**Product:** tracked robotic pool cleaner for home pools

**Who and why**
- Owners of private pools want floor, walls and waterline cleaned without vacuuming by hand.
- They lift the machine out dripping wet, empty it at the poolside and store it outdoors.

**Goals**
- Drive and steer on the floor, climb the walls to the waterline, and travel at least 10 m a minute on the floor.
- Scrub a path at least 220 mm wide.
- Draw at least 12 m³ of water an hour through its filter and hold back sand of 0.15 mm and coarser.
- Store at least 3 litres of debris, up to 1 kg wet. Emptying it takes no tools and no turning over.
- Let the owner change worn scrubbing surfaces without tools.

**Limits**
- Size: at most 480 mm long, 440 mm wide and 360 mm high.
- Mass: at most 10 kg dry, without the cable.
- Volume: 30,000 a year.

**Loads**
- Lifted by one hand while full of water: 250 N. It must shed water as it rises.
- Access to the debris store stays shut under a 50 N pull.
- Hauled in by its cable: 100 N.
- A track jammed by a stone must not break the drive.

**Environment and safety**
- Chlorinated or salt water, 15 to 35 °C, to 4 m depth; IP68.
- Storage in full sun, up to 60 °C.
- A 12 mm test finger must not reach the pump's moving blades.

**Must connect to**
- The existing poolside supply: 30 V DC, 5 A and 150 W at most. Its button starts and stops the machine.
- The existing floating cable: three cores, 14 mm over the foamed jacket, 7 mm over the inner lead.

## Design

Here x runs across, the nose points to −y, and z is height above the track soles. Sizes are in mm.

## Design decisions

**1. The wall climb, the jam and the lift set the loads.** Under water the robot should weigh little but still sink. I aim for about 0.45 kg, or 4.4 N. On a wall, only the pump's jet presses the tracks on. Out of the water, 250 N on the handle equals 9 kg of robot and about 16 litres of water.

**2. Two gearmotors drive, steer and scrub.** Each turns a rear wheel through a 14-tooth pinion in a 54-tooth internal gear of module 2. The track carries the motion to the front wheel. Every wheel's ring gear also turns a 17-tooth brush pinion.
- Separate front and rear brush motors would add two 540 g units. That takes 9.0 kg to 10.1 kg, over the limit, and adds sealed shafts.
- Speed: 115 rpm × 14/54 = 30 rpm. At the track's 63.5 cord radius that is 0.20 m/s.
- The brushes turn at 30 × 54/17 = 95 rpm. Their tips move at 0.45 m/s, so they scrub instead of rolling.
- Torque needed per side: I allow 0.3 N m for each of two brushes, which is 1.9 N m at the wheels, plus 0.14 N m to climb. The motor gives 0.8 × 54/14 = 3.1 N m, or 2.8 N m after losses.
- In a jam the 1.8 A current limit allows about 7 N m. The teeth then carry 7/0.054 = 130 N.

**3. The running gear runs wet.** Sealing four wheels and four brushes would add eight seals, so the plastic bearings run in water. Gear backlash of 0.4 lets fine grit through.
- Fixed studs on the side frames carry the wheels. In a jam, 110 N of track pull at 22 and 138 N of gear force at 9 bend a stud 18 outside and 12.8 inside. That gives about 9 MPa; the stretched track's steady pull, and creep under it at 60 °C, still have to be added.
- The track is moulded 1.1% short and stretched on, so it needs no tensioner.
- A dowel places each frame on the tub. The frame screws have long holes with 1.2 of play each way, because tub and frame expand differently in the sun.

**4. The pump stands upright over the gearmotors.** The passage needs much flow at little pressure, which suits an axial impeller. Beside the gearmotors, the 63 pump motor and a 42 gearhead would need 105 of length, and the box has 93 inside. The stack ends in a nozzle 319 high with the robot standing on unbent brushes, so height has room to spare.
- Design point: 15 m³/h at 4.5 kPa is 19 W of water power. Shaft torque is 0.18 N m with seals, against 0.2 N m rated.
- A cage with slots of 4 to 6 surrounds the intake. Vanes and a ring guard the outlet, where the widest gap is 11.7.

**5. One dry box holds three motors and the board.** Three separate pots would need more covers and sealed leads. Only three shafts and the cable plug pass this box's walls; no screw hole does.
- The box is shallow, because air lying low would turn the robot over.
- At 4 m the water presses the cover on with 0.04 N/mm² × 245 × 99 = 970 N. The 16 screws mainly have to squeeze the gasket, by 0.55 of 2.85, or 19%.
- Four gussets steady the pump tower, since the impeller runs about 1.1 from its guide.

**6. Dirt goes up a duct and into a canister that lifts out.** A tray opened from below would make the owner turn over a dripping 9 kg robot.
- The 194 × 28 slot takes 15 m³/h at 0.77 m/s, and the duct's neck at about 0.9 m/s, so sand keeps rising.
- A rubber flap on the duct keeps dirt in when the pump stops.
- Six panels of 100 micron mesh give about 500 cm². The wall facing the pump's intake is solid, so water must leave through the mesh or through the play in the canister's joints.

**7. The handle's pull has its own path.** It runs from the ASA handle through four 4.2 screws into a glass-filled well and on to the tub. An even share is 62 N a screw; what the grip's lever adds at the front pair has to be worked out. The cosmetic hood only sits in between. Six 16 mm floor holes with rubber flaps drain the hull.

**8. Floats sit high, on the well's flange.** Low floats would tip the robot. With these I estimate the centre of buoyancy 4 above the centre of mass, which is a small margin. Weighed parts must confirm it, or foam must move higher.

**9. The lid hinges at the tail and latches at the nose.** The latch swings 8° and the lid 92°; then the canister lifts straight out. A rib inside the lid holds the canister on its seat. The hook laps its catch by 3.4 over a width of 40, so 50 N gives 0.4 MPa of contact pressure; the hook's bending is not worked out yet.

**10. The board limits the supply current.** The pump takes 72 W and the gearmotors 38 W, together 110 W. Comparators chop the pump at 5.9 A of motor current, or 4.7 A from a full 30 V. But 18.3 m of cable drops about 2 V, and holding 24 V at the motors then takes 5.1 A: the threshold must come down.

**11. The cable enters at the front right corner.** A moulded elbow turns it into the hull. Its anchor stands behind a steel clamp, so a pull on the cable stays off the plug if the elbow's grip on the lead holds 100 N.

## Making, at 30,000 a year

- **Injection moulding** for nearly all plastic pieces, with drafts mostly of 0.6 to 1° and cored bosses.
  - ASA, for sunlight: shell, nose, handle, lid trim, latch cap, side panels, hub caps.
  - PP: tub, duct, basket, canister top, wheels, brush cores, flow guide.
  - PP-GF30, for stiffness: well, side frames, motor box, box cover, impeller.
  - Acetal: pinions, wheel bushes, brush bearings and supports, latch, hinge blocks. HDPE: drive bushes.
  - PC: the clear lid. TPU: tracks. TPE: brush mats and strain relief.
- **Pressed EPDM:** flaps and box gasket.
- **Steam-moulded foam:** floats.
- **Die-cast A380:** motor plates, which hold the gearmotors without a screw through the box wall.
- **Stamped:** galvanised pump strap in the dry box, stainless cable clamp in the wet.
- **Die-cut polyester:** mesh, laid in the basket's mould.
- **Coiled stainless wire:** latch spring.
- **Bought:** motors, 8 × 18 × 5 lip seals, cable, plug and socket, O-ring, pins, washers and stainless screws. The board is FR4 with its parts soldered on.

## Assembly and service

1. Fit board, gearmotors, seals and cross pins in the box. Fit pump motor, seals and socket to the cover. Plug in the leads, close and leak-test.
2. Add impeller and flow guide, then lower the block into the tub.
3. Connect and clamp the cable; fit duct and flap.
4. Fit brush supports, cores and side frames. The drive bushes bring the block into line.
5. Add pinions, wheels, mats and tracks, then drive in the block's four screws from below.
6. Screw down the well with nose and handle. Add floats, shell, hinge blocks, canister and lid.

For service, the motor block lifts out after lid, canister, shell, floats, well, tracks, rear wheels, drive pinions and drive bushes, with its four screws and the cable plug undone. The side frames stay on.

## Check against the brief

| Target | Verdict |
|---|---|
| 480 × 440 × 360 | Met: 434 × 397 × 319, brushes unbent |
| 10 kg | Met on an estimate of 9.0 kg |
| 10 m/min | Met: 11.9 m/min at rated motor speed |
| 220 scrubbed | Met: 251 overall, less a gap of 11 at the centre support, is 240 |
| 12 m³/h | To be tested; designed for 15 |
| 0.15 mm sand | Not met: the mesh is 0.10 mm, but the pump can draw past it: through gaps of 0.25 between duct and canister, 0.3 between lid and coaming and about 0.9 in the tub's slot for the cable, and through open 4 mm holes, six in the tub's floor and one in the lid |
| 3 litres | Not met: about 3.2 litres up to the collar, but only some 1.9 of them lie below the edge over which the water enters |
| 1 kg wet debris | To be tested at the canister's snaps |
| Emptying without tools | Met: latch, lid and canister work by hand |
| Scrubbing surfaces changed without tools | To be tested: eight push-in darts a mat |
| Wall climb | Not met with 1 kg of wet sand; empty, to be tested |
| 250 N lift, shedding water | To be tested |
| 50 N on the lid, 100 N on the cable | To be tested |
| Jammed track | To be tested; pinion teeth see 15 to 17 MPa |
| 4 m, IP68, 15 to 35 °C water | To be tested |
| Chlorinated or salt water | Not shown: the latch spring must change from 304 to 316, and acetal needs a soak in chlorine |
| Sun, 60 °C | To be tested |
| 12 mm finger | To be tested: gaps of up to 11.7 at the outlet leave a thin margin, and a child's finger passes them |
| 30 V, 5 A, 150 W | Met in normal running: 110 W, and some 6 W in the cable. Not met at the peak of 5.1 A. The button cuts the supply |
| Existing cable | Met: drawn for three cores, 14 jacket and 7 lead |

**Weak spots still open**
- The jet gives about 8 N against 4.4 N of weight, so climbing needs a friction of 0.55 on wet tile. A kilogram of wet sand adds about 5 N and takes that past 1: pump and nozzle must be redesigned together for about twice the thrust, within the supply's 150 W, since a narrower nozzle alone gains little.
- I estimate that the impeller moves 0.3 to 0.5 toward its guide at full depth, out of a gap of 1.1. If a pressure test shows more, the gussets must be thicker.
- The brush journals run acetal on acetal, so their wear needs a long test in sandy water, with HDPE bearings as the replacement.

**Next, before release**

The model below has none of these changes yet, and all three hold up its release. So do the climb with sand, the peak supply current and the latch spring's steel, whose changes are named above.

1. Flow guide: the whole outlet needs a closer guard, which keeps out a child's finger too. Its cost in flow and thrust has to be measured.
2. Filter: seals must close the joints of canister, lid and tub, and the tub's six open floor holes and the lid's vent to the hull must shut under suction. The canister may then lift out less freely.
3. Basket: it needs 3 − 1.9 = 1.1 litres more below the inlet edge. The room in the tub and the loss of flow have to be worked out.

design.py (build123d, millimetres) builds the pieces and their assembly, and ends with product, the parts list, where each made piece names the folder of its shop programs. Its other words: bodies: what moves as one, the first standing still; joins: how the copies of a body hold; joints: a tree, each at 0 in the pose drawn; after: joints that move first; holds_by: the pair that keeps a setting, or hand, or load; stops: copies that meet at the end of a range; couples: gears, screws, belts and cables; springs: their two ends; cables: drawn only; order: each copy with the way it comes from, and how far; show: about six seconds of the product at work; comes_out: pulls right out; in_place: wound, tied or threaded where it sits; limbs: a latch, tab or flap that bends as part of its piece; yearly: how many are made in a year; spec: the ratings, loads, sizes and flows of such a product; drives: what moves each axis; tools: tool points with their payload. Part 1 of 4:

FILE: design.py
"""Tracked robotic pool cleaner. X runs across, the nose points to -Y, and heights count from the soles of the tracks."""
from functools import cache
from math import acos, atan, atan2, copysign, cos, degrees, hypot, pi, radians, sin, sqrt, tan

from build123d import *


DRAFT = tan(radians(1))
LOW_DRAFT = tan(radians(0.6))  # ribs, bores and deep hidden walls
SHUT_OFF = tan(radians(4))  # notches, where the mould's halves shut on each other
SIDES = (1, -1)  # left (+X) and right
ENDS = (-1, 1)  # front and rear

# Running gear. Its pieces are built along their own Z, which is the distance from the centre plane.
AXLE_Y, AXLE_Z = 145, 68
TRACK_IN, TRACK_OUT = 151, 195
BELT_R, BELT_T, CORD_R = 62.5, 3, 63.5
TRACK_SHORT = 2.6
LUGS, TRACK_TEETH, SPROCKET_TEETH = 49, 98, 40
GUIDE_RIB = (167, 172)
RIM_R, RIM_WALL, RIM_IN, RIM_OUT, WHEEL_RIBS = 59, 2.5, 152.4, 188, 24
HUB_CAP_R, HUB_CAP_TOP, WHEEL_DISH = 35.5, 198.5, 183
WHEEL_SPOKES, SPOKE_T, HUB_ROOM = 6, 1.6, 30  # ribs behind the face, and the diameter that the hub takes inside the ring gear
STUD_R, STUD_FOOT, STUD_END = 9, 151, 185
BUSH_IN, BUSH_FLANGE, BUSH_OUT, WEB_Z, CAP_SEAT = STUD_FOOT + 0.2, STUD_FOOT + 1.7, STUD_END - 0.3, 168, 193
MODULE, RING_TEETH, DRIVE_TEETH, BRUSH_TEETH = 2, 54, 14, 17
GEAR_IN, GEAR_OUT, BACKLASH = 152, 165, 0.4
PINION_HUB, PINION_IN, PINION_OUT, PINION_WEB = 22, 128.3, WEB_Z - 0.5, 137
DRIVE_PIN, DRIVE_PIN_X, DRIVE_PLAY = (3, 18), 132.5, 0.5  # a cross pin ISO 8742; the pinion floats on it and on the shaft
SLEEVE_D, SLEEVE_IN = 28, 123.5  # of the drive bush
DRIVE_RISE, BRUSH_DIP = 30, 44  # where the pinions stand in the ring gear, in degrees from level
DRIVE_OFFSET = MODULE * (RING_TEETH - DRIVE_TEETH) / 2
BRUSH_OFFSET = MODULE * (RING_TEETH - BRUSH_TEETH) / 2
DRIVE_Y, DRIVE_Z = AXLE_Y - DRIVE_OFFSET * cos(radians(DRIVE_RISE)), AXLE_Z + DRIVE_OFFSET * sin(radians(DRIVE_RISE))
BRUSH_Y, BRUSH_Z = AXLE_Y + BRUSH_OFFSET * cos(radians(BRUSH_DIP)), AXLE_Z - BRUSH_OFFSET * sin(radians(BRUSH_DIP))
MAT_IN, MAT_OUT, MAT_WALL, BLADE_ROWS, BLADE_PITCH = 5, 126, 2.5, 18, 55
BLADE_R = 45.5
BLADE_PRESS = BLADE_R - BRUSH_Z  # 3.2: the soft blades are drawn straight, with their tips on the floor; 3 N bend them so far that the tracks carry the robot
WEAR_HOLES = [(330, 53), (330, 108), (210, 15), (210, 70), (210, 117)]  # angle, z
MAT_DARTS, DART_OFFSET = (20, 50, 80, 110), 5
CORE_R, CORE_IN, CORE_OUT, JOURNAL_R, SQUARE = 24.5, 3.5, 129, 12, 16
CORE_WALL, SOCKET_FLOOR, FLOOD_HOLES = 2, CORE_OUT - 13, (17, 7.5)  # radius and diameter
PINION_GATE = 5.2  # the radius at which it lies on the square end
FRAME_X, FRAME_WALL, FRAME_R, FRAME_OUT = 137, 2.5, 62, 149.5
FRAME_SCREWS = [(e * y, z) for e in ENDS for y, z in ((112, 40), (150, 106))]
FRAME_BOSS, FRAME_DOWEL, FRAME_SLIP = 147, (0, 106), 0.9  # the dowel places the frame; its cups are long, since tub and frame shrink and swell unequally
FRAME_RIBS = (25, 80)
STUD_RIBS = (0, 40, 82, 117, 150, 220, 265, 360 - BRUSH_DIP)  # degrees from the frame's end
FRAME_SEATS = [(e * BRUSH_Y, BRUSH_Z - AXLE_Z) for e in ENDS]
FRAME_SHAFTS = [(e * DRIVE_Y, DRIVE_Z - AXLE_Z) for e in ENDS]
PANEL_X, PANEL_HALF, PANEL_WALL, PANEL_BOSS = 197, 58, 2.6, 181
DIMPLE_PITCH, DIMPLE_ROWS = 33, [(0, 14, 5), (17.5, 10.5, 4), (35, 6.5, 5)]  # height off the middle, diameter, count
PANEL_SCREWS = [(e * 49.5, s * 40) for e in ENDS for s in SIDES]

# Skin. Outlines are radii about (0, POLE_Y), at even steps from the nose round to the tail.
POLE_Y = -30
SEAT_Z, SEAT_SLOPE = 233, 0.155  # the sloping plane on which the lid shuts
RIM = (175, 175, 171, 165, 160, 162, 177, 204, 213, 207)
WINDOW = (162, 160, 151, 139, 131, 129, 130, 131, 131, 131)
WAIST = (174, 180, 199, 222, 209, 191, 186, 191, 211, 245, 255, 236, 229)
SHOULDER_Z = (124, 127, 137, 156, 171, 174, 177, 178, 178, 176, 176, 178, 180)
HOLLOW = (0, 0, 0, 2, 6, 5, 2, 0, 0, 0, 0, 0, 0)  # of the flank between shoulder and rim
WAIST_Z, SKIRT_LEAN, SKIN_WALL = 148, 0.08, 2.8
NOSE_HEM = [(110, 90, 40), (173, 147, 15)]  # x, z, radius
SHELL_HEM = [(92, 95, 25), (150, 149, 15)]  # its rear end
SCOOP_Y, SCOOP_FULLNESS = -215, 2.7
SCOOP = [(124, 60, 5), (128, 74, 18), (138, 91, 32), (152, 108, 44), (169, 120, 55), (187, 126, 66), (207, 127, 73), (235, 128, 78)]  # z, half width, depth
BADGE = [(0, 108), (38, 110, 60), (59, 118, 16), (62, 134, 5), (0, 133)]
SEAM_Y, SEAM_LEAN, SEAM_GAP = -97, 0.345, 0.3  # between nose and shell, and between handle and lid trim
DOME_Y, DOME_Z, DOME_ALONG, DOME_ACROSS, LID_WALL = 30, 290.5, 480, 320, 3
TRIM_EDGE, TRIM_PROUD, TRIM_BULGE, TRIM_WALL = 4.5, 2.5, 0.063, 2.4
HORSESHOE, HANDLE_ARC = (44, 316), (-64, 64)  # degrees from the nose
OPENING = [(0, -129), (124, -129, 36), (124, 80, 30), (92, 128, 30), (0, 128)]
COAMING, COVE = 14, 1.2  # its height, and the radius of the hood's inside corners
RECESS_X, RECESS_Y, RECESS_Z = 112, 146, 210  # room for the lid's tail to swing into
HINGE_X, HINGE_Y, HINGE_Z, HINGE_FOOT, HINGE_HEEL, LID_SWING = 82, 153, 243, 3.8, 26, 92
KNUCKLE_HALF, KNUCKLE_R, KNUCKLE_FRONT, KNUCKLE_PLAY = 12, 8, 118, 0.5
KNUCKLE_RIBS, KNUCKLE_WEBS, GUSSET_Y = (4, KNUCKLE_HALF - 1.1), (KNUCKLE_FRONT + 1, 129.4, 141), 76
HINGE_PIN, HINGE_EYE, KNUCKLE_EYE = (4, 2 * KNUCKLE_HALF), 3.9, 4.35  # a centre-grooved pin ISO 8742: its ridges bite in the block, its ends are free in the lid
HINGE_SCREWS = [(s * HINGE_X + k * 10, HINGE_Y + 1) for s in SIDES for k in SIDES]
TRIM_SCREWS = [(s * x, y, w) for s in SIDES for x, y, w in ((137, -53, 12), (118, 113, 7))]  # x, y, height over the seat
HANDLE_SCREWS = [(s * x, y) for s in SIDES for x, y in ((104, -147), (116, -133))]  # through well and nose
HANDLE_FLANGE, HANDLE_RIBS, HANDLE_SEAT = 13, (-30, -18, -6, 6, 18, 30), 8.5
NOSE_SCREWS = [(s * 45, -156.5) for s in SIDES]  # from below, through the well's flange
SHELL_SCREWS = [(s * x, y) for s in SIDES for x, y in ((131.5, -70), (131.5, 62))]
PUMP_Y = 79
NOZZLE = [(278, 77.5, 41), (285, 79, 36), (291, 80.5, 33), (320, 90.5, 22)]  # z, y, radius
MOUTH_Y, MOUTH_Z, MOUTH_TILT = 89.5, 301, 28
VENTS = (-69, -79)
DECK_VENTS = [(s * 108, 139) for s in SIDES]  # let the air out from under the shell
CAP_PLAN = [(37, -140, 1.5), (42, -109, 9), (20, -107.5, 150), (0, -107)]
CAP_SCREWS = [(s * 21, -121) for s in SIDES]
POCKET_X, POCKET_Y, POCKET_Z, POCKET_LIP, CHEEK_Y = 36.5, -113, 244, -137.5, -145
LID_FRONT = [(0, -148.5), (POCKET_X, -148.5), (58, -151.5, 80), (81, -158, 3), (110, -175), (200, -175)]
LATCH_Y, LATCH_Z, LATCH_CHEEK, LATCH_SWING = -132, 251, 25.2, 8
LAND_PLAN = [(32, -152, 3), (36.4, -141.8, 1.2)]
PADDLE_Y, PADDLE_T, PADDLE_BOW = -142.2, 3, 125  # the middle of its foot, its thickness there, and the radius to which it is bowed
PADDLE_FACE = [(30.5, 198, 9), (34.5, 220, 60), (35.5, 265)]
CATCH_Y, CATCH_Z, CATCH_HALF, CATCH_LAP = -136.8, 211, 20, 3.4
LATCH_RIBS, HOOK_RIBS = (-14, -5, 5, 14), [k * (CATCH_HALF - 1) / 2 for k in range(-2, 3)]
NICHE_X, NICHE_Y, NICHE_Z = 37, -134.5, 195.5
SPRING_Y, SPRING_FITTED, SPRING_FREE = -119, 10, 15
SPRING_D, SPRING_WIRE = 6, 0.6
TAIL_Z = POCKET_Z + 2.5 + SPRING_FITTED  # underside of the latch's tail
RELIEF_X, RELIEF_Y, RELIEF_TOP, RELIEF_D = -130, -192, 182, 20.5
RELIEF_BEND, RELIEF_LEG, RELIEF_HEADING, RELIEF_Z = 21, 39, 25, 102.3
JACKET_D, LEAD_D, CABLE_CUT, ANCHOR = 14, 7, 12, (29, 5)  # the foamed jacket ends above the elbow; the anchor's diameter and thickness

# Chassis
TUB_Y, TUB_FLOOR, TUB_TOP, TUB_WALL = 164, 16, 146, 2.5
TUB_END, SHELF_Z, TUB_LIP = 124.5, 89.5, 146
INLET_Y, INLET_X, INLET_WIDTH, DUCT_TOP, DUCT_WALL = -97, 101, 36, 186, 2
NECK_X, NECK_Z = 85.5, 162  # the duct narrows to the canister's mouth
DUCT_SCREWS = [(s * 70, INLET_Y + 25) for s in SIDES]
DUCT_LIP, DUCT_PLAY = (186, 1.8, 6), 0.2  # length, thickness and height of the lip ahead of the duct's foot
FLAP_LEDGE, FLAP_T = INLET_Y - 8, 1.5
DART_NECK, DART_HOLE, DART_HEAD = 3.4, 3.6, 5
DUCT_TAPER = LOW_DRAFT * (DUCT_TOP - TUB_FLOOR - TUB_WALL)
INLET_FLAP = (2 * NECK_X - 4, INLET_WIDTH - 3.6, 6)  # length, width, corner radius
INLET_DARTS = [(35 * k, FLAP_LEDGE - 3.2 - INLET_Y) for k in range(-2, 3)]
DRAIN_X, DRAIN_Y, DRAIN_PITCH, DRAIN_D = 48, 84, 26, 16
DRAIN_FLAP, DRAIN_FLAP_Y, DRAIN_ROOF = (78, 34, 4), DRAIN_Y - 5, TUB_FLOOR + 4
DRAIN_DARTS = [(k * DRAIN_PITCH, -11) for k in (-1, 0, 1)]
WELL_PLAN = [(0, -130.2), (40, -130.7, 100), (86, -142, 30), (106.5, -157, 5), (126, -134, 40), (140, -100, 25), (140, 85, 30), (100, 141.5, 30), (0, 141.5)]
WELL_WALL, WELL_FLANGE = 2.4, (176, 166, 45)
WELL_REAR, WELL_SIDE = [(s * 60, 157) for s in SIDES], [(s * TUB_LIP, -84) for s in SIDES]
WELL_SCREWS = WELL_REAR + WELL_SIDE
FLOAT_FOOT = [(142.5, -46), (176, -46), (174, 115), (152, 162), (110, 162), (110, 132), (142.5, 86)]
FLOAT_CROWN = [(143.7, -44.8), (154.5, -44.8), (149, 115), (127, 148), (119, 148), (119, 122), (143.7, 86.5)]
FLOAT_KNEE, FLOAT_TOP, FLOAT_PEGS = 178, 221, [(158, -25), (140, 135)]
FLOAT_WING, FLOAT_WING_TOP = [(2, 144), (132, 144), (132, 166), (104, 183), (66, 185), (60, 166), (2, 166)], 195  # it leaves the drain slots free
SUPPORT_SCREW_Y, SUPPORT_SEAT, SUPPORT_PEG_Y = 131.5, 55, 157
CLAMP_PITCH, CLAMP_ALONG, CLAMP_T = 32, 28, 2.5
CLAMP_BITE = 0.8  # of plate and saddle, each
CLAMP = (CLAMP_PITCH + 12, 12, 5)
CLAMP_HOLES = [(s * CLAMP_PITCH / 2, 0, 3.8) for s in SIDES]

# Motor block
BOX_X, BOX_FRONT, BOX_REAR, BOX_FLOOR, BOX_TOP, BOX_WALL = 122.5, 40, 139, 58, 117, 3  # shallow, since air that lies low would turn the robot over
BOX_FEET = [(s * 100, y) for s in SIDES for y in (52, 92)]
BOX_FOOT_Z, BOX_FLANGE, COVER_T, BOX_BEVEL = BOX_FLOOR - 12, 10.5, 3.5, TUB_END - 67.5
BOX_SCREWS = [(x, y) for x in (-110, -55, 0, 55, 110) for y in (BOX_FRONT - 6.5, BOX_REAR + 6.5)] + [(s * (BOX_X + 6.5), y) for s in SIDES for y in (57, 93, 128)]
MOTOR_FACE, MOTOR_PCD, SHAFT_D, SHAFT_FLAT, SHAFT_END = 115, 35, 8, 3, 136  # the usual face of a 42 mm gearhead: four M4
GEARHEAD, MOTOR_CAN, ENCODER = (42, 46), (36, 50), (30, 10)  # diameter, length
PLATE_T, PLATE_FLAT, ARM_T, ARM_REACH, ARM_HOLES = 3.5, 20.5, 3.6, 34, (MOTOR_FACE - 7, MOTOR_FACE - 24)
PLATE_SCREWS = [(s * x, DRIVE_Y - ARM_REACH) for s in SIDES for x in ARM_HOLES]
PUMP_FOOT, PUMP_D, PUMP_LENGTH, PUMP_PCD = 107, 63, 95, 40  # it stands over the gearmotors; its rear end has the usual two M4
PUMP_FACE, STRAP, STRAP_T, STRAP_SCREW = PUMP_FOOT + PUMP_LENGTH, (100, 28, 4), 2, 42
STRAP_HOLES = [(s * x, 0, d) for s in SIDES for x, d in ((PUMP_PCD / 2, 4.3), (STRAP_SCREW, 4.6))]
STRAP_SCREWS = [(s * STRAP_SCREW, PUMP_Y) for s in SIDES]
PILOT_D, PILOT_T, SHAFT_WAY = 25, 2, 14
SEAL_D, SEAL_T, SEAL_PRESS, LEAD_IN = 18, 5, 0.3, 0.8  # ISO 6194 lip seal 8 x 18 x 5, with its rubber's oversize
SEAL_BOSS, SEAL_TOP, COVER_TOP, TOWER_TOP = SEAL_D + 6, BOX_X + 4.2, BOX_TOP + COVER_T, PUMP_FACE + COVER_T
PUMP_SEAL_Z = TOWER_TOP + 1
IMPELLER_Z, IMPELLER_R, PUMP_SHAFT_END = 232, 36, 249
BLADES, BLADE_EDGE, BLADE_Z = 3, 1.1, IMPELLER_Z + 10
BLADE_ROOT, BLADE_TIP = (6, 5.5, 4.2, 4), (IMPELLER_R + 1, 16, 2.6, 2)  # radius, half chord, half rise, height at mid chord
GUIDE_TOP, GUIDE_FOOT, GUIDE_LEGS, GUIDE_SCREW_R, VANES = 273, 131, (-10, 50, 130, 190), 53, 12
GUIDE_BELL, GUIDE_HOOP, GUIDE_MOUTH, GUIDE_WALL, GUIDE_BARS = 225, 180, 37.7, 2.2, 36
TOWER_GUSSETS, TOWER_GUSSET_T, TOWER_GUSSET_R, TOWER_GUSSET_TOP = (-18, -6, 6, 18), 2.4, 43, 170  # behind the tower, inside the flow guide's cage
PLUG_X, PLUG_Y, PLUG_SCREW, PLUG_SEAT = -76, 72, 21, 133
PLUG_GROOVE = 21.8  # across its floor: it leaves the O-ring a gland 1.5 deep in the cover's drafted bore
PLUG_SCREWS = [(PLUG_X, PLUG_Y + e * PLUG_SCREW) for e in ENDS]
SOCKET_SEAT, SOCKET_SCREW = 107, 19
SOCKET_SCREWS = [(PLUG_X + s * SOCKET_SCREW, PLUG_Y) for s in SIDES]
BOARD_Y, BOARD_Z, BOARD_SIZE, BOARD_T, BOARD_RADIUS = 69.5, BOX_FLOOR + 11.5, (160, 50), 1.6, 2
BOARD_HOLES = [(s * 75, e * 20) for s in SIDES for e in ENDS]
SUPPLY_SOCKET, DRIVE_SOCKET, PUMP_SOCKET = (-73, 0), (50, 18), (56, -17)
WASHER_T = 1.5

# Filter canister
BASKET_FOOT = (90, -54, -32, 62)  # half width, front, rear, z
BASKET_KNEES, BASKET_R = (231, 196, 175), 7.3  # the heights at which the side, front and rear walls turn upright
CANISTER_WALL, MESH_T, MESH_LAP, NOTCH_R = 2.2, 0.3, 3, 49
WINDOW_FRAME, WINDOW_SILL, FRONT_WINDOW_TOP, SIDE_WINDOW_TOP, SLOPE_WINDOW_TOP = 10.5, 75, 148, 201, 168
SLOPE_BARS, BAY_FRAME = (-38, 0, 38), NOTCH_R + 12  # the bars lie behind the mesh
BAY_WINDOW_X, BAY_WINDOW = 76, (-16.5, 16.5, 181, 236, 2)  # upright, on both sides of the pump's bay
COLLAR_X, COLLAR_FRONT, COLLAR_REAR = 114, -77, 75
COLLAR_Z, COLLAR_SLOPE, COLLAR_LEDGE, COLLAR_BEAD, COLLAR_LAP = 250, 0.08, 3 * CANISTER_WALL, 1.3, 3
COLLAR_DEPTH, COLLAR_FLANGE, COLLAR_LIP, RIM_PLAY = 14, 5, 7, 0.15
HOOD_X, HOOD_FRONT, HOOD_FOOT, HOOD_TOP, HOOD_R, HOOD_BEAD = 104, -122.7, 184, 231, 4.5, (1.6, 3.2)
HOOD_HEM = [(-135, HOOD_FOOT), (-88, HOOD_FOOT, 24), (COLLAR_FRONT + 4, 204)]
GRIP_X, GRIP_FRONT, GRIP_REAR, GRIP_Z = 83.5, -112, -83, 242.5
APRON_Z, SPOUT_X, SPOUT_FRONT = DUCT_TOP - 2.4, HOOD_X - CANISTER_WALL - 0.2, HOOD_FRONT + CANISTER_WALL + 0.2
SKIRT_X, SKIRT_Z, MOUTH_FOOT = 94, 174, 167
PEG_Y, PEG_Z, PEG_D, SKIRT_EYE_Y = -104, 177.5, 4.8, -115.5
SNAPS, SNAP_Z, SNAP_BITE = [(-42, 7), (14, 4)], (212, 221), 0.8  # y and half width of the windows for the top's barbs
TONGUE_TIP = SNAP_Z[0] - 4
PAD_RIBS, PAD_Z = range(-28, -9, 4), (213, 225)


# Drawing aids

def corners(points, grow=0):
    """A counter-clockwise outline of (x, y) or (x, y, radius), moved outward by grow."""
    moved = []
    for a, b, c in zip([points[-1], *points], points, [*points[1:], points[0]]):
        p, u, v = Vector(*b[:2]), (Vector(*b[:2]) - Vector(*a[:2])).normalized(), (Vector(*c[:2]) - Vector(*b[:2])).normalized()
        turn = u.cross(v).Z
        if abs(turn) > 1e-9:
            radius = max(b[2] + grow * (1 if turn > 0 else -1), 0.3) if len(b) > 2 else 0
            moved.append((p + Vector(u.Y + v.Y, -u.X - v.X) * (grow / (1 + u.dot(v))), u, v, radius))
    return moved


def outline(points, grow=0):
    runs = []
    for p, u, v, radius in corners(points, grow):
        half = acos(u.dot(v)) / 2
        runs.append((p - u * radius * tan(half), p + (v - u).normalized() * radius * (1 / cos(half) - 1), p + v * radius * tan(half)))
    edges = []
    for (a, m, b), after in zip(runs, [*runs[1:], runs[0]]):
        edges += [Edge.make_three_point_arc(a, m, b)] if (a - b).length > 1e-6 else []
        edges += [Edge.make_line(b, after[0])] if (b - after[0]).length > 1e-6 else []
    return Wire(edges)


def both_sides(half):
    """The whole outline from its +X half."""
    return [*half, *((-p[0], *p[1:]) for p in half[::-1] if p[0])]


def oblong(x0, x1, y0, y1, radius=0):
    return [(x, y, radius)[: 3 if radius else 2] for x, y in ((x0, y0), (x1, y0), (x1, y1), (x0, y1))]


def prism(points, z0, z1, grow=0, draft=0, on=Plane.XY):
    """An outline drawn from z0 to z1. With draft it narrows on the way."""
    first = outline(points, grow).moved(Pos(0, 0, z0))
    if not draft:
        return on * Solid.extrude(Face(first), (0, 0, z1 - z0))
    return on * Solid.make_loft([first, outline(points, grow - draft * abs(z1 - z0)).moved(Pos(0, 0, z1))], ruled=True)


def block(x0, x1, y0, y1, z0, z1):
    return Solid.make_box(abs(x1 - x0), abs(y1 - y0), abs(z1 - z0), Plane((min(x0, x1), min(y0, y1), min(z0, z1))))


def post(x, y, z0, z1, d, draft=0, on=Plane.XY):
    """A round pin from z0 to z1, d across at z1; with draft it is wider at z0."""
    foot, height = Plane((x, y, z0), z_dir=(0, 0, 1 if z1 > z0 else -1)), abs(z1 - z0)
    return on * (Solid.make_cone(d / 2 + draft * height, d / 2, height, foot) if draft else Solid.make_cylinder(d / 2, height, foot))


def pilot(x, y, mouth, floor, screw, on=Plane.XY):
    """The cored hole for a thread-forming screw."""
    return post(x, y, mouth, floor, 0.8 * screw - 2 * LOW_DRAFT * abs(floor - mouth), LOW_DRAFT, on)


def turned(profile, x=0, y=0):
    """A profile of (radius, z) or (radius, z, fillet), revolved about an upright axis."""
    return Solid.revolve(Plane.XZ * Face(outline(profile)), 360, Axis.Z).moved(Pos(x, y))


def lead_in(d, z):
    """The chamfer at the mouth of a bore that opens along +Z."""
    return turned([(0, z - LEAD_IN), (d / 2 - 0.02, z - LEAD_IN), (d / 2 + 0.6, z), (0, z)])


def level_edges(part, z):
    return part.edges().filter_by(Plane.XY).filter_by_position(Axis.Z, z - 0.01, z + 0.01)


def roots(part, z):
    """The edges in which walls, ribs and bosses stand on a flange at this height."""
    rim = part.faces().filter_by(Plane.XY).filter_by_position(Axis.Z, z - 0.01, z + 0.01).sort_by(lambda face: face.bounding_box().diagonal)[-1].outer_wire()
    return level_edges(part, z) - rim.edges()


def round_about(shape, count, start=0):
    return [shape.moved(Rot(0, 0, start + 360 * k / count)) for k in range(count)]


def polar(radius, angle, x=0, y=0):
    return x + radius * cos(radians(angle)), y + radius * sin(radians(angle))


def b_spline(controls, u):
    k = min(int(u), len(controls) - 4)
    t = u - k
    weights = ((1 - t) ** 3, 3 * t**3 - 6 * t * t + 4, -3 * t**3 + 3 * t * t + 3 * t + 1, t**3)
    return sum((c * (w / 6) for c, w in zip(controls[k : k + 4], weights)), Vector())


@cache
def ring_controls(radii, heights):
    half = [Vector(r * sin(pi * k / (len(radii) - 1)), POLE_Y - r * cos(pi * k / (len(radii) - 1)), heights[k] if heights else 0) for k, r in enumerate(radii)]
    through = controls = half + [Vector(-p.X, p.Y, p.Z) for p in half[-2:0:-1]]
    for _ in range(25):
        controls = [(p * 6 - controls[k - 1] - controls[(k + 1) % len(through)]) / 4 for k, p in enumerate(through)]
    return [controls[-1], *controls, *controls[:2]]


def ring(radii, angle, heights=None):
    """The point of a smooth, symmetric outline at an angle from the nose."""
    controls = ring_controls(radii, heights)
    return b_spline(controls, angle % 360 / 360 * (len(controls) - 3))


def closed_curve(points):
    return Wire([Edge.make_spline(points, periodic=True, parameters=list(range(len(points) + 1)))])


def seat(y, over=0):
    return SEAT_Z + SEAT_SLOPE * y + over


def above(z, slope):
    """All that lies over a plane that rises toward the tail."""
    return prism([(-300, z - 300 * slope), (300, z + 300 * slope), (300, 420), (-300, 420)], -300, 300, on=Plane.YZ)


def over_seat(over):
    return above(seat(0, over), SEAT_SLOPE)


def ahead_of_seam(shift):
    return prism([(-320, 0), (SEAM_Y + shift + SEAM_LEAN * WAIST_Z, 0), (SEAM_Y + shift - SEAM_LEAN * (400 - WAIST_Z), 400), (-320, 400)], -320, 320, on=Plane.YZ)


def under_hem(hem, lift=0):
    return prism(both_sides([(300, 0), (300, hem[1][1] + lift), *((x, z + lift, r) for x, z, r in hem[::-1])]), -300, 300, on=Plane.XZ)


# Skin: the bodies from which shell, nose, lid and trim are cut

def flank(angle, u):
    """A point of the skin: u runs from 0 under the hem, over the shoulder, to 6 just over the lid's seat."""
    waist, rim = ring(WAIST, angle, SHOULDER_Z), ring(RIM, angle)
    out = (Vector(waist.X, waist.Y - POLE_Y)).normalized()
    skirt = lambda z: Vector(waist.X, waist.Y, z) + out * SKIRT_LEAN * (WAIST_Z - z)
    rim -= out * (0.5 + 7 * max(cos(radians(angle)), 0) ** 10)
    rim.Z = seat(rim.Y)
    shoulder = skirt(waist.Z)
    way = rim - shoulder
    top = rim + way * (3 / (way.Z - SEAT_SLOPE * way.Y))
    bend = shoulder + way * 0.6 - out * ring(WAIST, angle, HOLLOW).Z
    middle = (waist.Z + 62) / 2
    controls = [skirt(160 - middle), skirt(80), skirt(middle), skirt(waist.Z - 11), shoulder, shoulder + way.normalized() * 12, bend, top, top * 2 - bend]
    return b_spline(controls, u)


@cache
def skin(inset):
    rings, levels = [], [k / 4 for k in range(25)]
    for u in levels:
        points = []
        for k in range(48):
            angle = 180 + 7.5 * k
            normal = (flank(angle + 0.5, u) - flank(angle - 0.5, u)).cross(flank(angle, u + 0.01) - flank(angle, u - 0.01)).normalized()
            level = Vector(normal.X, normal.Y)
            p = flank(angle, u) - level * (inset / level.dot(level))
            points.append(Vector(p.X, p.Y, seat(p.Y, 3)) if u == levels[-1] else p)
        rings.append(closed_curve(points))
    return Solid.make_loft(rings)


@cache
def scoop(grow):
    """The hollow in the nose that leads the hand up behind the handle."""
    rows, rings = [Vector(row) for row in SCOOP], []
    rows = [rows[0] * 2 - rows[1], *rows, rows[-1] * 2 - rows[-2]]
    for k in range(22):
        (z, half, depth), rate = b_spline(rows, k / 3), b_spline(rows, k / 3 + 0.01) - b_spline(rows, k / 3)
        lean = atan2(rate.Z, rate.X)
        full = lambda v: abs(v) ** (2 / SCOOP_FULLNESS) * (1 if v > 0 else -1)
        turns = [2 * pi * (j + 0.5) / 20 for j in range(20)]
        rings.append(closed_curve([Vector((half + grow * cos(lean)) * full(sin(t)), SCOOP_Y - (depth + grow * cos(lean)) * full(cos(t)), z - grow * sin(lean)) for t in turns]))
    return Solid.make_loft(rings)


def dome_z(x, y, inset=0):
    spine = sqrt((DOME_ALONG - inset) ** 2 - (y - DOME_Y) ** 2) - DOME_ALONG + DOME_ACROSS
    return DOME_Z - DOME_ACROSS + sqrt(spine**2 - x * x)


@cache
def dome(inset):
    """All that lies under the lid's window, which is a barrel about a lengthwise axis."""
    axis_z = DOME_Z - DOME_ACROSS
    a, m, b = (Vector(0, y, dome_z(0, y, inset)) for y in (-215, DOME_Y, 200))
    profile = Face(Wire([Edge.make_three_point_arc(a, m, b), *Wire.make_polygon([b, (0, b.Y, axis_z), (0, a.Y, axis_z), a], close=False).edges()]))
    axis = Axis((0, 0, axis_z), (0, 1, 0))
    return Solid.revolve(profile.rotate(axis, -50), 100, axis)


def window(grow):
    points = [ring(WINDOW, 180 + 10 * k) for k in range(36)]
    points = [p + Vector(p.X, p.Y - POLE_Y).normalized() * grow + Vector(0, 0, 190) for p in points]
    return Solid.extrude(Face(closed_curve(points)), (0, 0, 130))


class Crown:
    """The trim's upright section at an angle from the nose: an arc from the rim up to the window. s is measured inward from the rim."""

    def __init__(self, angle):
        self.rim, edge = ring(RIM, angle), ring(WINDOW, angle)
        self.width, self.inward = (edge - self.rim).length, (edge - self.rim).normalized()
        low, high = Vector(0, self.seat(0, TRIM_EDGE)), Vector(self.width, self.dome(self.width, TRIM_PROUD))
        chord = high - low
        self.radius = chord.length * (1 / (8 * TRIM_BULGE) + TRIM_BULGE / 2)
        self.centre = (low + high) / 2 + Vector(chord.Y, -chord.X).normalized() * (self.radius - TRIM_BULGE * chord.length)

    def at(self, s, z):
        return self.rim + self.inward * s + Vector(0, 0, z)

    def seat(self, s, over):
        return seat(self.at(s, 0).Y, over)

    def dome(self, s, over):
        return dome_z(self.at(s, 0).X, self.at(s, 0).Y) + over

    def z(self, s, depth):
        return self.centre.Y + sqrt((self.radius - depth) ** 2 - (s - self.centre.X) ** 2)

    def foot(self, depth, over):
        """Where the arc at this depth comes down to a height over the seat."""
        s = 0
        for _ in range(4):
            s = self.centre.X - sqrt((self.radius - depth) ** 2 - (self.seat(s, over) - self.centre.Y) ** 2)
        return s

    def arc(self, s0, s1, depth):
        a, b = Vector(s0, self.z(s0, depth)), Vector(s1, self.z(s1, depth))
        m = self.centre + ((a + b) / 2 - self.centre).normalized() * (self.radius - depth)
        return [(p.X, p.Y) for p in (a, m, b)]

    def wire(self, *runs):
        """Single points and three-point arcs, joined by lines."""
        runs, edges = [[self.at(*p) for p in (r if isinstance(r, list) else [r])] for r in runs], []
        for run, after in zip(runs, [*runs[1:], runs[0]]):
            edges += [Edge.make_three_point_arc(*run)] if len(run) == 3 else []
            edges += [Edge.make_line(run[-1], after[0])] if (run[-1] - after[0]).length > 1e-6 else []
        return Wire(edges)


def band(section, start, end, step=8):
    count = round((end - start) / step)
    return Solid.make_loft([section(Crown(start + (end - start) * k / count)) for k in range(count + 1)])


def trim_section(c):
    w, top = c.width, c.arc(0.5, c.width - 1.2, 0)
    lip = [top[2], (w + 0.1, c.dome(w + 0.1, 2)), (w + 0.9, c.dome(w + 0.9, 0.9))]
    under = c.arc(c.foot(TRIM_WALL, TRIM_EDGE - 1.4), w - 1, TRIM_WALL)
    return c.wire((0.35, c.seat(0, TRIM_EDGE - 1.4)), top, lip, (w + 0.95, c.dome(w + 0.95, 0.2)), under[::-1])


def handle_section(c):
    w, top = c.width, c.arc(0.3, c.width - 2.2, 0)
    lip = [top[2], (w - 0.1, top[2][1] + 0.6), (w + 1.4, top[2][1] - 1.4)]
    under = c.arc(c.foot(3, TRIM_EDGE), w - 1.8, 3)
    return c.wire((0.05, c.seat(0, 0.3)), top, lip, (w + 1.7, flange_foot(c)), (w - 1.2, flange_foot(c)), under[::-1], (under[0][0] - 0.5, c.seat(3, 0.3)))


def flange_foot(c):
    """The lower edge of the handle's inner wall."""
    return c.z(c.width - 1.8, 3) - HANDLE_FLANGE


def skirt_section(c):
    """The lid's own flank, under the trim."""
    w, gap = c.width, TRIM_WALL + 0.3
    top, under = c.arc(c.foot(gap, TRIM_EDGE - 1.7), w - 0.6, gap), c.arc(c.foot(gap + LID_WALL, 0.3), w - 0.6, gap + LID_WALL)
    return c.wire((-0.85, c.seat(0, 0.3)), (-0.75, c.seat(0, TRIM_EDGE - 1.7)), top, (w + 4.2, c.dome(w + 4.2, -1.5)), (w + 4, c.dome(w + 4, -4.2)), under[::-1])


def under_trim(depth, over, reach):
    """A section from the middle of a wall straight down: it clips bosses, and parts the moulds."""
    def section(c):
        s = c.foot(depth, over)
        top = c.arc(s, c.width + reach, depth)
        return c.wire((s, 180), top, (c.width + reach, 180))
    return section


def nozzle(inset):
    return Solid.make_loft([Wire.make_circle(r - inset, Plane((0, y, z - 0.2 * inset * (z < 280)), x_dir=(0, 1, -0.1), z_dir=(0, 0.1, 1))) for z, y, r in NOZZLE])


def over_mouth(lift=0):
    return above(MOUTH_Z + lift + MOUTH_Y * tan(radians(MOUTH_TILT)), -tan(radians(MOUTH_TILT)))


def hinge_bumps(inset):
    """The swellings of the trim over the hinges."""
    return [Solid.make_sphere(36 - inset).moved(Pos(s * HINGE_X, HINGE_Y + 4, HINGE_Z - 10.5) * Rot(90, 0, 0) * Rot(0, 0, -90)) for s in SIDES]


def relief_notch(grow):
    return prism(oblong(RELIEF_X - 15, RELIEF_X + 14, RELIEF_Y - 40, RELIEF_Y + 13, 12), 80, 200, grow, -DRAFT)


@cache
def hood_body(inset):
    """The hood up to the lid's seat. Inside, a radius joins deck and skin."""
    with BuildPart() as body:
        add(skin(inset))
        add(over_seat(-inset), mode=Mode.SUBTRACT)
        if inset == SKIN_WALL:
            fillet(body.faces().sort_by(Axis.Z)[-1].edges(), COVE)
    return body.part.solid()


@cache
def nose_body(inset):
    with BuildPart() as body:
        add(hood_body(inset))
        add(ahead_of_seam(-SEAM_GAP / 2 + inset), mode=Mode.INTERSECT)
        add(scoop(inset), mode=Mode.SUBTRACT)
    return body.part.solid()


def tail_recess(grow):
    recess = prism(oblong(-RECESS_X, RECESS_X, RECESS_Y, 260, 6), RECESS_Z - grow, 300, grow, -DRAFT)
    return recess.fillet(COVE + grow, recess.faces().sort_by(Axis.Z)[0].edges())


@cache
def shell_body(inset):
    with BuildPart() as body:
        add(hood_body(inset))
        add([tail_recess(inset), ahead_of_seam(SEAM_GAP / 2 - inset)], mode=Mode.SUBTRACT)
    return body.part.solid()


def opening(grow, draft=0):
    return prism(both_sides(OPENING), 195, 300, grow, draft)


@cache
def coaming():
    """The upstand round the opening, on which the lid's inner wall shuts."""
    with BuildPart() as upstand:
        add([(opening(3.6, LOW_DRAFT) & over_seat(-1)) - over_seat(COAMING), (opening(5) & over_seat(-1)) - over_seat(0)])
        fillet([edge for face in upstand.faces() for wire in face.inner_wires() for edge in wire.edges()], COVE)
    return upstand.part


def grille():
    """Drain slots in the tail"""
    return [prism(oblong(x - 2.5, x + 2.5, 169, 186, 2.4), 150, 220) for x in range(-54, 55, 12)]


def spot_face(x, y, d=9.5):
    """A level pad for a screw's head on the sloping deck."""
    return post(x, y, seat(y) - 1.5, seat(y) + 1, d, DRAFT)


def hinge_notches():
    """The lid's knuckles lie in them and fill them."""
    half, floor = KNUCKLE_HALF + KNUCKLE_PLAY, HINGE_Z - KNUCKLE_R - KNUCKLE_PLAY
    return [prism(oblong(s * HINGE_X - half, s * HINGE_X + half, KNUCKLE_FRONT - 8, RECESS_Y + 2), floor, 280, 0, -LOW_DRAFT) for s in SIDES]


def hinge_troughs(grow):
    """The walls round those notches, under the deck."""
    half, floor = KNUCKLE_HALF + KNUCKLE_PLAY + 2, HINGE_Z - KNUCKLE_R - KNUCKLE_PLAY - SKIN_WALL - grow
    return [prism(oblong(s * HINGE_X - half, s * HINGE_X + half, KNUCKLE_FRONT - 8, RECESS_Y), floor, 280, grow, -SHUT_OFF) for s in SIDES]


def make_shell():
    """The grey hood behind the seam, with the lid's seat, two notches for its knuckles and a recess for its tail."""
    with BuildPart() as shell:
        add(shell_body(0))
        add([shell_body(SKIN_WALL), under_hem(SHELL_HEM)], mode=Mode.SUBTRACT)
        add(coaming() - ahead_of_seam(SEAM_GAP / 2))
        add([spot_face(x, y) for x, y in SHELL_SCREWS])
        add([post(x, y, RECESS_Z - 1, RECESS_Z - 13, 7.5, DRAFT) for x, y in HINGE_SCREWS])
        add([trough & shell_body(SKIN_WALL / 2) for trough in hinge_troughs(0)])
        add([opening(0, -LOW_DRAFT), *grille(), *hinge_notches()], mode=Mode.SUBTRACT)
        add([post(x, y, seat(y) - 6, seat(y) + 3, 4) for x, y in SHELL_SCREWS + DECK_VENTS], mode=Mode.SUBTRACT)
        add([pilot(x, y, RECESS_Z, RECESS_Z - 13, 3.5) for x, y in HINGE_SCREWS], mode=Mode.SUBTRACT)
    return shell.part


@cache
def nose_outside():
    """The nose as a solid, with the scoop's lip rounded."""
    with BuildPart() as body:
        add(nose_body(0))
        fillet([e for e in body.edges() if e.length > 100 and abs(e.position_at(0.5).X) < 110 and SCOOP[0][0] < e.bounding_box().min.Z < SCOOP[2][0] and e.position_at(0.5).Y < -180], 4)
    return body.part.solid()


def badge():
    """The fine groove round the patch on the scoop's lip."""
    line = prism(both_sides(BADGE), 180, 220, 0.45, on=Plane.XZ) - prism(both_sides(BADGE), 180, 220, -0.45, on=Plane.XZ)
    return line - nose_outside().moved(Pos(0, 0.5, 0))


def catch_face(y, gap=0):
    """The latch bears square to the line from its pivot."""
    return CATCH_Z + gap - (y - CATCH_Y) * (LATCH_Y - CATCH_Y) / (LATCH_Z - CATCH_Z)


def niche(grow):
    """The recess in which the latch's paddle hangs: a round trough that drains forward."""
    trough = prism(oblong(-NICHE_X - 1, NICHE_X + 1, 0, 70, 12), -10, 70, grow, on=Plane((0, NICHE_Y, NICHE_Z), x_dir=(1, 0, 0), z_dir=(0, -1, -0.2)))
    return prism(oblong(-NICHE_X, NICHE_X, -190, NICHE_Y, 4), NICHE_Z - 15, 230, grow - 0.2, -LOW_DRAFT) & trough


def seam_lap():
    """A tongue along the seam, on which the shell's edge lies."""
    strip = (ahead_of_seam(5) - ahead_of_seam(-5)) & above(WAIST_Z + 6, 0)
    root = (skin(SKIN_WALL / 2) & strip & ahead_of_seam(-SEAM_GAP / 2)) - over_seat(-SKIN_WALL / 2)
    return root.fuse((skin(SKIN_WALL + 0.2) & strip) - over_seat(-8)) - skin(SKIN_WALL + 2)


def make_nose():
    """The grey hood ahead of the seam, with the scoop, the latch's catch and a notch for the cable."""
    flange = TUB_TOP + TUB_WALL
    with BuildPart() as nose:
        add(nose_outside())
        add(badge(), mode=Mode.SUBTRACT)
        add([nose_body(SKIN_WALL), under_hem(NOSE_HEM)], mode=Mode.SUBTRACT)
        add((relief_notch(2.4) & nose_body(1)) - block(-300, 0, -300, 0, 0, 128))
        add([shape & nose_body(1) for shape in (niche(SKIN_WALL), *(post(x, y, 200, flange, 7, LOW_DRAFT) for x, y in NOSE_SCREWS))])
        add(coaming() & ahead_of_seam(-SEAM_GAP / 2))
        add(seam_lap())
        add([niche(0), opening(0, -LOW_DRAFT), relief_notch(0)], mode=Mode.SUBTRACT)
        # the catch, with a lead-in on top
        tip, root = CATCH_Y - CATCH_LAP / 2, NICHE_Y + 2.4
        catch = [(root, catch_face(root)), (root, CATCH_Z + 3.2), (tip + 2, CATCH_Z + 3), (tip, catch_face(tip, 0.8)), (tip, catch_face(tip))]
        add(prism(catch, -CATCH_HALF - 2, CATCH_HALF + 2, on=Plane.YZ))
        add([post(x, y, seat(y) - 6, seat(y) + 3, 4.8) for x, y in HANDLE_SCREWS] + [pilot(x, y, flange, flange + 21, 3.5) for x, y in NOSE_SCREWS], mode=Mode.SUBTRACT)
    return nose.part


def handle_rib(angle):
    """A web across the handle's channel."""
    c = Crown(angle)
    s = c.foot(1.5, TRIM_EDGE)
    side = [(s, c.seat(0, TRIM_EDGE)), (c.width, flange_foot(c) + 1), (c.width, 270), (s, 270)]
    on = Plane(c.rim, x_dir=c.inward, z_dir=(0, 0, 1))
    return on * (prism(side, -2, 2, on=Plane.XZ) & prism(oblong(-5, 40, -0.7, 0.7), 200, 270, 0, -LOW_DRAFT))


def make_handle():
    """The front arc of the navy ring, a ribbed channel; it bridges the scoop and carries the robot."""
    with BuildPart() as handle:
        add(band(handle_section, *HANDLE_ARC))
        clip = (band(under_trim(1.5, 3, 0), *HANDLE_ARC) & over_seat(0)) - opening(4.9, LOW_DRAFT)
        inside = [post(x, y, 260, 200, 8, LOW_DRAFT) for x, y in HANDLE_SCREWS] + [handle_rib(angle) for angle in HANDLE_RIBS]
        for x, y in HANDLE_SCREWS:  # a web from each boss to both walls
            inside += [prism(oblong(-25, 25, -0.9, 0.9), 200, 260, 0, -LOW_DRAFT, Plane((x, y), x_dir=(x, y - POLE_Y), z_dir=(0, 0, 1)))]
        for first, second in (HANDLE_SCREWS[:2], HANDLE_SCREWS[2:]):  # a rib through each pair of bosses
            way = Vector(second) - Vector(first)
            inside += [prism(oblong(-16, way.length + 9, -0.9, 0.9), 200, 260, 0, -LOW_DRAFT, Plane(first, x_dir=way, z_dir=(0, 0, 1)))]
        add([shape & clip for shape in inside])
        add(ahead_of_seam(-0.5), mode=Mode.INTERSECT)
        add([pilot(x, y, seat(y, -1), seat(y, 21), 4.2) for x, y in HANDLE_SCREWS], mode=Mode.SUBTRACT)
    return handle.part

def make_lid_trim():
    """The rest of the navy ring, screwed onto the lid from below."""
    with BuildPart() as trim:
        add(band(trim_section, *HORSESHOE))
        tail = band(under_trim(1.2, TRIM_EDGE, -8), 130, 230)
        add([bump - tail & band(lambda c: c.wire((2, c.seat(0, 5)), (2, 300), (55, 300), (55, c.seat(55, 5))), 130, 230) for bump in hinge_bumps(0)])
        add([bump & over_seat(4) & band(lambda c: c.wire((4.5, 240), (4.5, 301), (56, 301), (56, 240)), 130, 230) for bump in hinge_bumps(TRIM_WALL)], mode=Mode.SUBTRACT)
        clip = band(under_trim(1.2, TRIM_EDGE, -0.5), *HORSESHOE)
        add([post(x, y, 290, seat(y, w), 6.2, LOW_DRAFT) & clip for x, y, w in TRIM_SCREWS])
        add([ahead_of_seam(0.5), post(0, PUMP_Y + 0.5, 260, 300, 77)], mode=Mode.SUBTRACT)
        add([pilot(x, y, seat(y, w), seat(y, w + 7.8), 2.9) for x, y, w in TRIM_SCREWS], mode=Mode.SUBTRACT)
    return trim.part


@cache
def under_lid():
    """All that lies under the middle of the lid's wall."""
    return (dome(2.2) & window(-2.5)) + band(under_trim(TRIM_WALL + 0.3 + LID_WALL / 2, 1.5, 3.4), *HORSESHOE)


def latch_pocket(grow):
    return prism(oblong(-POCKET_X, POCKET_X, -180, POCKET_Y, 4), POCKET_Z + 2.5 - grow, 290, grow, -DRAFT)


def pocket_mouth(lift):
    """Ahead of the pocket's floor its side walls slope up to the lid's front edge."""
    z = POCKET_Z + lift
    return prism([(POCKET_LIP, 240), (-100, 240), (-100, 300), (POCKET_LIP - 30, 300), (POCKET_LIP - 30, z + 21), (POCKET_LIP, z)], -50, 50, on=Plane.YZ)


def canister_rim(grow, z0, z1, draft=0):
    """The canister's plan at its top, with the bay for the flow guide."""
    bay = post(0, PUMP_Y, z0 - (z1 - z0) * 0.01, z1 + (z1 - z0) * 0.01, 2 * (NOTCH_R - grow + draft * abs(z1 - z0)), -draft)
    return prism(oblong(-COLLAR_X, COLLAR_X, COLLAR_FRONT, COLLAR_REAR, 10), z0, z1, grow, draft) - bay


def collar(grow, draft):
    """The same plan, given at the collar's top. With draft it narrows upward."""
    return canister_rim(grow + draft * (COLLAR_Z - NECK_Z), NECK_Z, 300, draft)


def over_collar(over):
    return above(COLLAR_Z + over, COLLAR_SLOPE)


def lid_knuckle(x):
    """Four ribs and three webs reach from just inside the opening back to the pin; the middle ribs run on under the lid as gussets."""
    foot = HINGE_Z - KNUCKLE_R
    heel = [(HINGE_Y + KNUCKLE_R, foot, KNUCKLE_R - 0.2), (HINGE_Y + KNUCKLE_R + 1, 285)]
    sides = ([(GUSSET_Y, 285), (GUSSET_Y, 276), (KNUCKLE_FRONT, foot + 4), (KNUCKLE_FRONT + 0.5, foot), *heel], [(KNUCKLE_FRONT - 1, 285), (KNUCKLE_FRONT - 0.4, foot, 1), *heel])
    ribs = [prism(side, x + k * at - 3, x + k * at + 3, on=Plane.YZ) & prism(oblong(x + k * at - 1.1, x + k * at + 1.1, 60, 180), foot, 285, 0, -LOW_DRAFT)
            for side, at in zip(sides, KNUCKLE_RIBS) for k in SIDES]
    return ribs[0].fuse(*ribs[1:], *(prism(oblong(x - KNUCKLE_RIBS[1], x + KNUCKLE_RIBS[1], y - 1, y + 1), foot, 285, 0, -LOW_DRAFT) for y in KNUCKLE_WEBS))


def make_lid():
    """The clear lid with its nozzle, sealing ribs, latch pocket and hinge knuckles."""
    with BuildPart() as lid:
        add((dome(0) - dome(LID_WALL)) & window(-1.3).fuse(post(0, PUMP_Y, 250, 310, 90)))
        add((nozzle(0) - dome(2.6)) - over_mouth())
        fillet([e for e in lid.edges() if all(abs(p.Z - dome_z(p.X, p.Y)) < 0.05 and hypot(p.X, p.Y - PUMP_Y) < 42 for p in (e @ 0.1, e @ 0.5, e @ 0.9))], 3.5)
        add(prism(both_sides([(200, -260), *LID_FRONT[::-1]]), 200, 300), mode=Mode.SUBTRACT)
        add(window(10) - window(-2.6) & ahead_of_seam(0.5), mode=Mode.SUBTRACT)
        add(band(skirt_section, *HORSESHOE) - ahead_of_seam(0.5))
        bead = prism(both_sides(CAP_PLAN), 250, 280, 3.2, DRAFT) - prism(both_sides(CAP_PLAN), 250, 280, 0.6, -DRAFT)  # round the blue cap
        add(bead & block(-50, 50, CAP_PLAN[0][1], 0, 250, 280) & (dome(-1) - dome(1)))
        # the collar that ends just over the flow guide's rim, and the nozzle's bore
        bore = GUIDE_MOUTH - GUIDE_WALL
        add(turned([(bore, GUIDE_TOP + 0.8), (GUIDE_MOUTH, GUIDE_TOP + 0.8), (GUIDE_MOUTH + 0.3, 295), (bore - 0.3, 295)], 0, PUMP_Y) & under_lid())
        add(nozzle(2.6) & post(0, PUMP_Y, 260, 330, 68.6, LOW_DRAFT), mode=Mode.SUBTRACT)
        # the wall that shuts on the coaming, the rib that holds the canister's collar down and laps its bead, and the cheeks beside the latch
        walls = [(opening(1.6, -LOW_DRAFT) - opening(1.2, LOW_DRAFT).moved(Pos(0, 0, -0.5))) & over_seat(COAMING + 0.3)]
        walls += [(collar(COLLAR_BEAD + 2.1 - COLLAR_LEDGE, -LOW_DRAFT) - collar(COLLAR_BEAD + 0.3 - COLLAR_LEDGE, LOW_DRAFT)) & over_collar(0.4)]
        cheek = [(POCKET_X + 0.3, CHEEK_Y), (58, CHEEK_Y - 3, 80), (79, -154, 3), (97.8, -129.2), (95.4, -129.6), (78.3, -151.9, 1), (58, CHEEK_Y - 1.2, 80), (POCKET_X + 0.3, CHEEK_Y + 1.8)]
        right = prism(cheek, 215, 265, -0.15, -LOW_DRAFT) & over_seat(COAMING + 0.3)
        pocket = (latch_pocket(2.4) & pocket_mouth(0)) - block(-POCKET_X, POCKET_X, -190, POCKET_LIP, 200, 300)
        walls += [right, right.mirror(Plane.YZ), pocket, *(lid_knuckle(s * HINGE_X) for s in SIDES)]
        walls += [post(x, y, 290, seat(y, w - 2.5), 11, LOW_DRAFT) for x, y, w in TRIM_SCREWS]
        add([wall & under_lid() for wall in walls])
        add([latch_pocket(0), *(post(x, y, 290, seat(y, w), 7.2, LOW_DRAFT) for x, y, w in TRIM_SCREWS)], mode=Mode.SUBTRACT)
        # cradles for the latch, and the peg for its spring
        cradle = [(LATCH_Y - 5, POCKET_Z + 1), (LATCH_Y + 5, POCKET_Z + 1), (LATCH_Y + 4.8, LATCH_Z + 1.5), (LATCH_Y + 2.7, LATCH_Z + 1.5), (LATCH_Y + 2.6, LATCH_Z - 2.6, 2.55),
                  (LATCH_Y - 2.6, LATCH_Z - 2.6, 2.55), (LATCH_Y - 2.7, LATCH_Z + 1.5), (LATCH_Y - 4.8, LATCH_Z + 1.5)]
        add([prism(cradle, s * 27.3, s * 30.3, on=Plane.YZ) for s in SIDES])
        add(post(0, SPRING_Y, POCKET_Z + 1, POCKET_Z + 6.5, 4, DRAFT))
        add([post(x, y, 200, 300, 3.2) for x, y, _ in TRIM_SCREWS] + [post(x, y, 200, 300, 3.9) for x, y in CAP_SCREWS], mode=Mode.SUBTRACT)
        add([post(0, y, 270, 300, 4) for y in VENTS], mode=Mode.SUBTRACT)
        add([post(HINGE_Y, HINGE_Z, s * (HINGE_X - KNUCKLE_HALF - 1), s * (HINGE_X + KNUCKLE_HALF + 1), KNUCKLE_EYE, on=Plane.YZ) for s in SIDES], mode=Mode.SUBTRACT)
    return lid.part


def make_latch_cap():
    """It shuts the latch into its cradles, and its middle post stops the latch's tail."""
    with BuildPart() as cap:
        add(prism(both_sides(CAP_PLAN), 250, 280, 0.3, DRAFT) & dome(-3.2))
        fillet(cap.faces().sort_by(SortBy.AREA)[-1].edges(), 1)
        add(dome(-0.3), mode=Mode.SUBTRACT)
        under = [post(x, y, 280, POCKET_Z + 2.5, 7, LOW_DRAFT) for x, y in CAP_SCREWS]
        under += [prism(oblong(s * 29 - 1, s * 29 + 1, LATCH_Y - 2.2, LATCH_Y + 2.2), LATCH_Z + 2.7, 270, 0, -LOW_DRAFT) for s in SIDES]
        under += [post(0, SPRING_Y, 280, TAIL_Z + 2.5, 3, DRAFT)]
        add([shape & dome(-1.5) for shape in under])
        add([pilot(x, y, POCKET_Z + 2.5, POCKET_Z + 22, 3.5) for x, y in CAP_SCREWS], mode=Mode.SUBTRACT)
    return cap.part


def paddle_bow(behind, draft=0):
    """All that lies ahead of the paddle's hollow face, or of a face this far behind it."""
    foot = PADDLE_FACE[0][1]
    return post(0, PADDLE_Y - PADDLE_BOW, 270, foot - 1, 2 * (PADDLE_BOW + behind), draft).rotate(Axis((0, PADDLE_Y - PADDLE_BOW, 0), (0, 0, 1)), -90)


def paddle_back():
    """Here the paddle is of even thickness: between its cheeks, and under them."""
    inner, step = LATCH_CHEEK - 1.5, LATCH_Z - 3
    return prism(both_sides([(45, PADDLE_FACE[0][1] - 1), (45, step), (inner, step), (inner, 270)]), 155, -300, on=Plane.XZ)


def under_land(depth=1.4):
    return dome(depth) + (prism(both_sides(LAND_PLAN), 240, 270) & dome(0))


def make_latch():
    """A finger lifts the land over the bowed paddle, whose foot swings forward and takes the hook off the catch; five sloping ribs under the hook let the lid click shut."""
    back, face, root = PADDLE_Y + PADDLE_T, prism(both_sides(PADDLE_FACE), 130, 160, on=Plane.XZ), paddle_bow(PADDLE_T / 2, -DRAFT)
    with BuildPart() as latch:
        # the paddle, which stays clear under the blue cap; the neck that carries the land; and a gusset at each end
        add((paddle_bow(PADDLE_T, LOW_DRAFT) - paddle_bow(0, -DRAFT)) & face & under_land())
        add(paddle_back() - paddle_bow(PADDLE_T + 0.05, -DRAFT), mode=Mode.SUBTRACT)
        add(root & block(-32, 32, CHEEK_Y - 1.4, back, 240, 270) & (under_land() - dome(3.6)))
        add((block(-LATCH_CHEEK, LATCH_CHEEK, CHEEK_Y, LAND_PLAN[1][1], LATCH_Z - 3, 270) & dome(0)) - root)
        land = prism(both_sides(LAND_PLAN), 240, 270) & dome(-2.6)
        add(land.fillet(0.9, land.faces().sort_by(Axis.Z)[-1].edges()) - dome(0.4))
        gusset = [(CHEEK_Y - 1, 247), (back, 247), (back, 258), (-150, 258), (-150, 252.5)]
        add([prism(gusset, -40, 40, on=Plane.YZ) & prism(oblong(s * 30.8 - 1.1, s * 30.8 + 1.1, -160, -130), 258, 242, 0, DRAFT) & dome(0) & root for s in SIDES])
        # the hook
        tip = CATCH_Y + CATCH_LAP / 2
        ledge = [(PADDLE_Y - 3, CATCH_Z - 2), (tip, catch_face(tip, -1.6)), (tip, catch_face(tip, -0.2)), (PADDLE_Y - 3, catch_face(PADDLE_Y - 3, -0.2))]
        slope = [(PADDLE_Y - 3, CATCH_Z - 9), (back - 1, CATCH_Z - 9), (tip - 0.1, catch_face(tip, -1.4)), (PADDLE_Y - 3, CATCH_Z - 1)]
        add(prism(ledge, -CATCH_HALF, CATCH_HALF, on=Plane.YZ) - root)
        add([prism(slope, x - 0.9, x + 0.9, on=Plane.YZ) - root for x in HOOK_RIBS])
        # the bar with the pivot stubs, and the ribbed tail that the spring lifts; its peg stops on the lid's
        add(block(-LATCH_CHEEK, LATCH_CHEEK, LATCH_Y - 3, LATCH_Y + 3, LATCH_Z - 1, LATCH_Z + 1.6))
        add([post(LATCH_Y, LATCH_Z, s * LATCH_CHEEK, s * 32, 5, on=Plane.YZ) for s in SIDES])
        tail = [(LATCH_Y + 2, LATCH_Z - 1), (LATCH_Y + 4, LATCH_Z - 1), (SPRING_Y - 4.5, TAIL_Z), (SPRING_Y + 3.8, TAIL_Z), (SPRING_Y + 3.8, TAIL_Z + 2.5), (SPRING_Y - 5.8, TAIL_Z + 2.5), (LATCH_Y + 2, LATCH_Z + 1.6)]
        add(prism(tail, -16, 16, on=Plane.YZ))
        add(post(0, SPRING_Y, TAIL_Z + 1, POCKET_Z + 6.5 + (SPRING_Y - LATCH_Y + 2) * tan(radians(LATCH_SWING)), 4, DRAFT))
        spine = [(PADDLE_Y, LATCH_Z - 2), (LATCH_Y + 3, LATCH_Z - 0.5), (SPRING_Y - 5, TAIL_Z + 1), (SPRING_Y + 3, TAIL_Z + 2), (SPRING_Y - 6, TAIL_Z + 4.5), (PADDLE_Y, LATCH_Z + 5.5)]
        add([(prism(spine, x - 2, x + 2, on=Plane.YZ) & prism(oblong(x - 1.2, x + 1.2, -150, -110), LATCH_Z - 2, 265, 0, LOW_DRAFT)) - root for x in LATCH_RIBS])
        # two cheeks tie the stubs to the paddle
        cheek = [(PADDLE_Y - 4, LATCH_Z - 3), (LATCH_Y + 3, LATCH_Z - 3), (LATCH_Y + 3, LATCH_Z + 3), (LATCH_Y - 4, LATCH_Z + 5.5), (PADDLE_Y - 4, LATCH_Z + 2.5)]
        add([prism(cheek, s * (LATCH_CHEEK - 1.5), s * (LATCH_CHEEK + 1.5), on=Plane.YZ) - root for s in SIDES])
    return latch.part


# Chassis

def tub_body(inset):
    """The tub's side view, with a hood over each brush, drawn across."""
    knee = SHELF_Z - 27.5
    half = [(TUB_END - 0.6, TUB_FLOOR, 5), (TUB_END, knee, 8), (TUB_END + 27.5, SHELF_Z, 3), (TUB_Y - 0.7, SHELF_Z, 3), (TUB_Y, TUB_TOP + 10 * bool(inset) + inset)]
    side = prism(both_sides(half), -FRAME_X, FRAME_X, -inset, on=Plane.YZ)
    if not inset:
        return side  # slides form the outer side faces, which stay flat for the frames
    return side & prism(oblong(-FRAME_X, FRAME_X, -200, 200), TUB_TOP + 24, 0, 0.25 - 0.84 * inset, LOW_DRAFT)


def drain_pocket(grow):
    return prism(oblong(-89, 89, DRAIN_Y - 24, DRAIN_Y + 15, 5), TUB_FLOOR - 1 + 2 * bool(grow), DRAIN_ROOF + grow, grow, DRAFT)


def inlet_plan(half):
    return oblong(-half, half, INLET_Y - INLET_WIDTH / 2, INLET_Y + INLET_WIDTH / 2, 8)


def inlet(grow, z0, z1, draft, half=INLET_X):
    return prism(inlet_plan(half), z0, z1, grow, draft)


def duct_body(inset, top=DUCT_TOP):
    floor = TUB_FLOOR + TUB_WALL
    levels = ((INLET_X, floor), (INLET_X, floor + 10), (NECK_X, NECK_Z), (NECK_X, top))
    return Solid.make_loft([outline(inlet_plan(half), -inset - LOW_DRAFT * (z - floor)).moved(Pos(0, 0, z)) for half, z in levels], ruled=True)


RELIEF_PLACE = Location((RELIEF_X, RELIEF_Y, RELIEF_Z), (0, 0, -RELIEF_HEADING))
CLAMP_PLACE = RELIEF_PLACE * Pos(0, RELIEF_BEND + CLAMP_ALONG, RELIEF_D / 2 - CLAMP_BITE)
CLAMP_SCREWS = [(CLAMP_PLACE * Pos(s * CLAMP_PITCH / 2, 0)).position for s in SIDES]
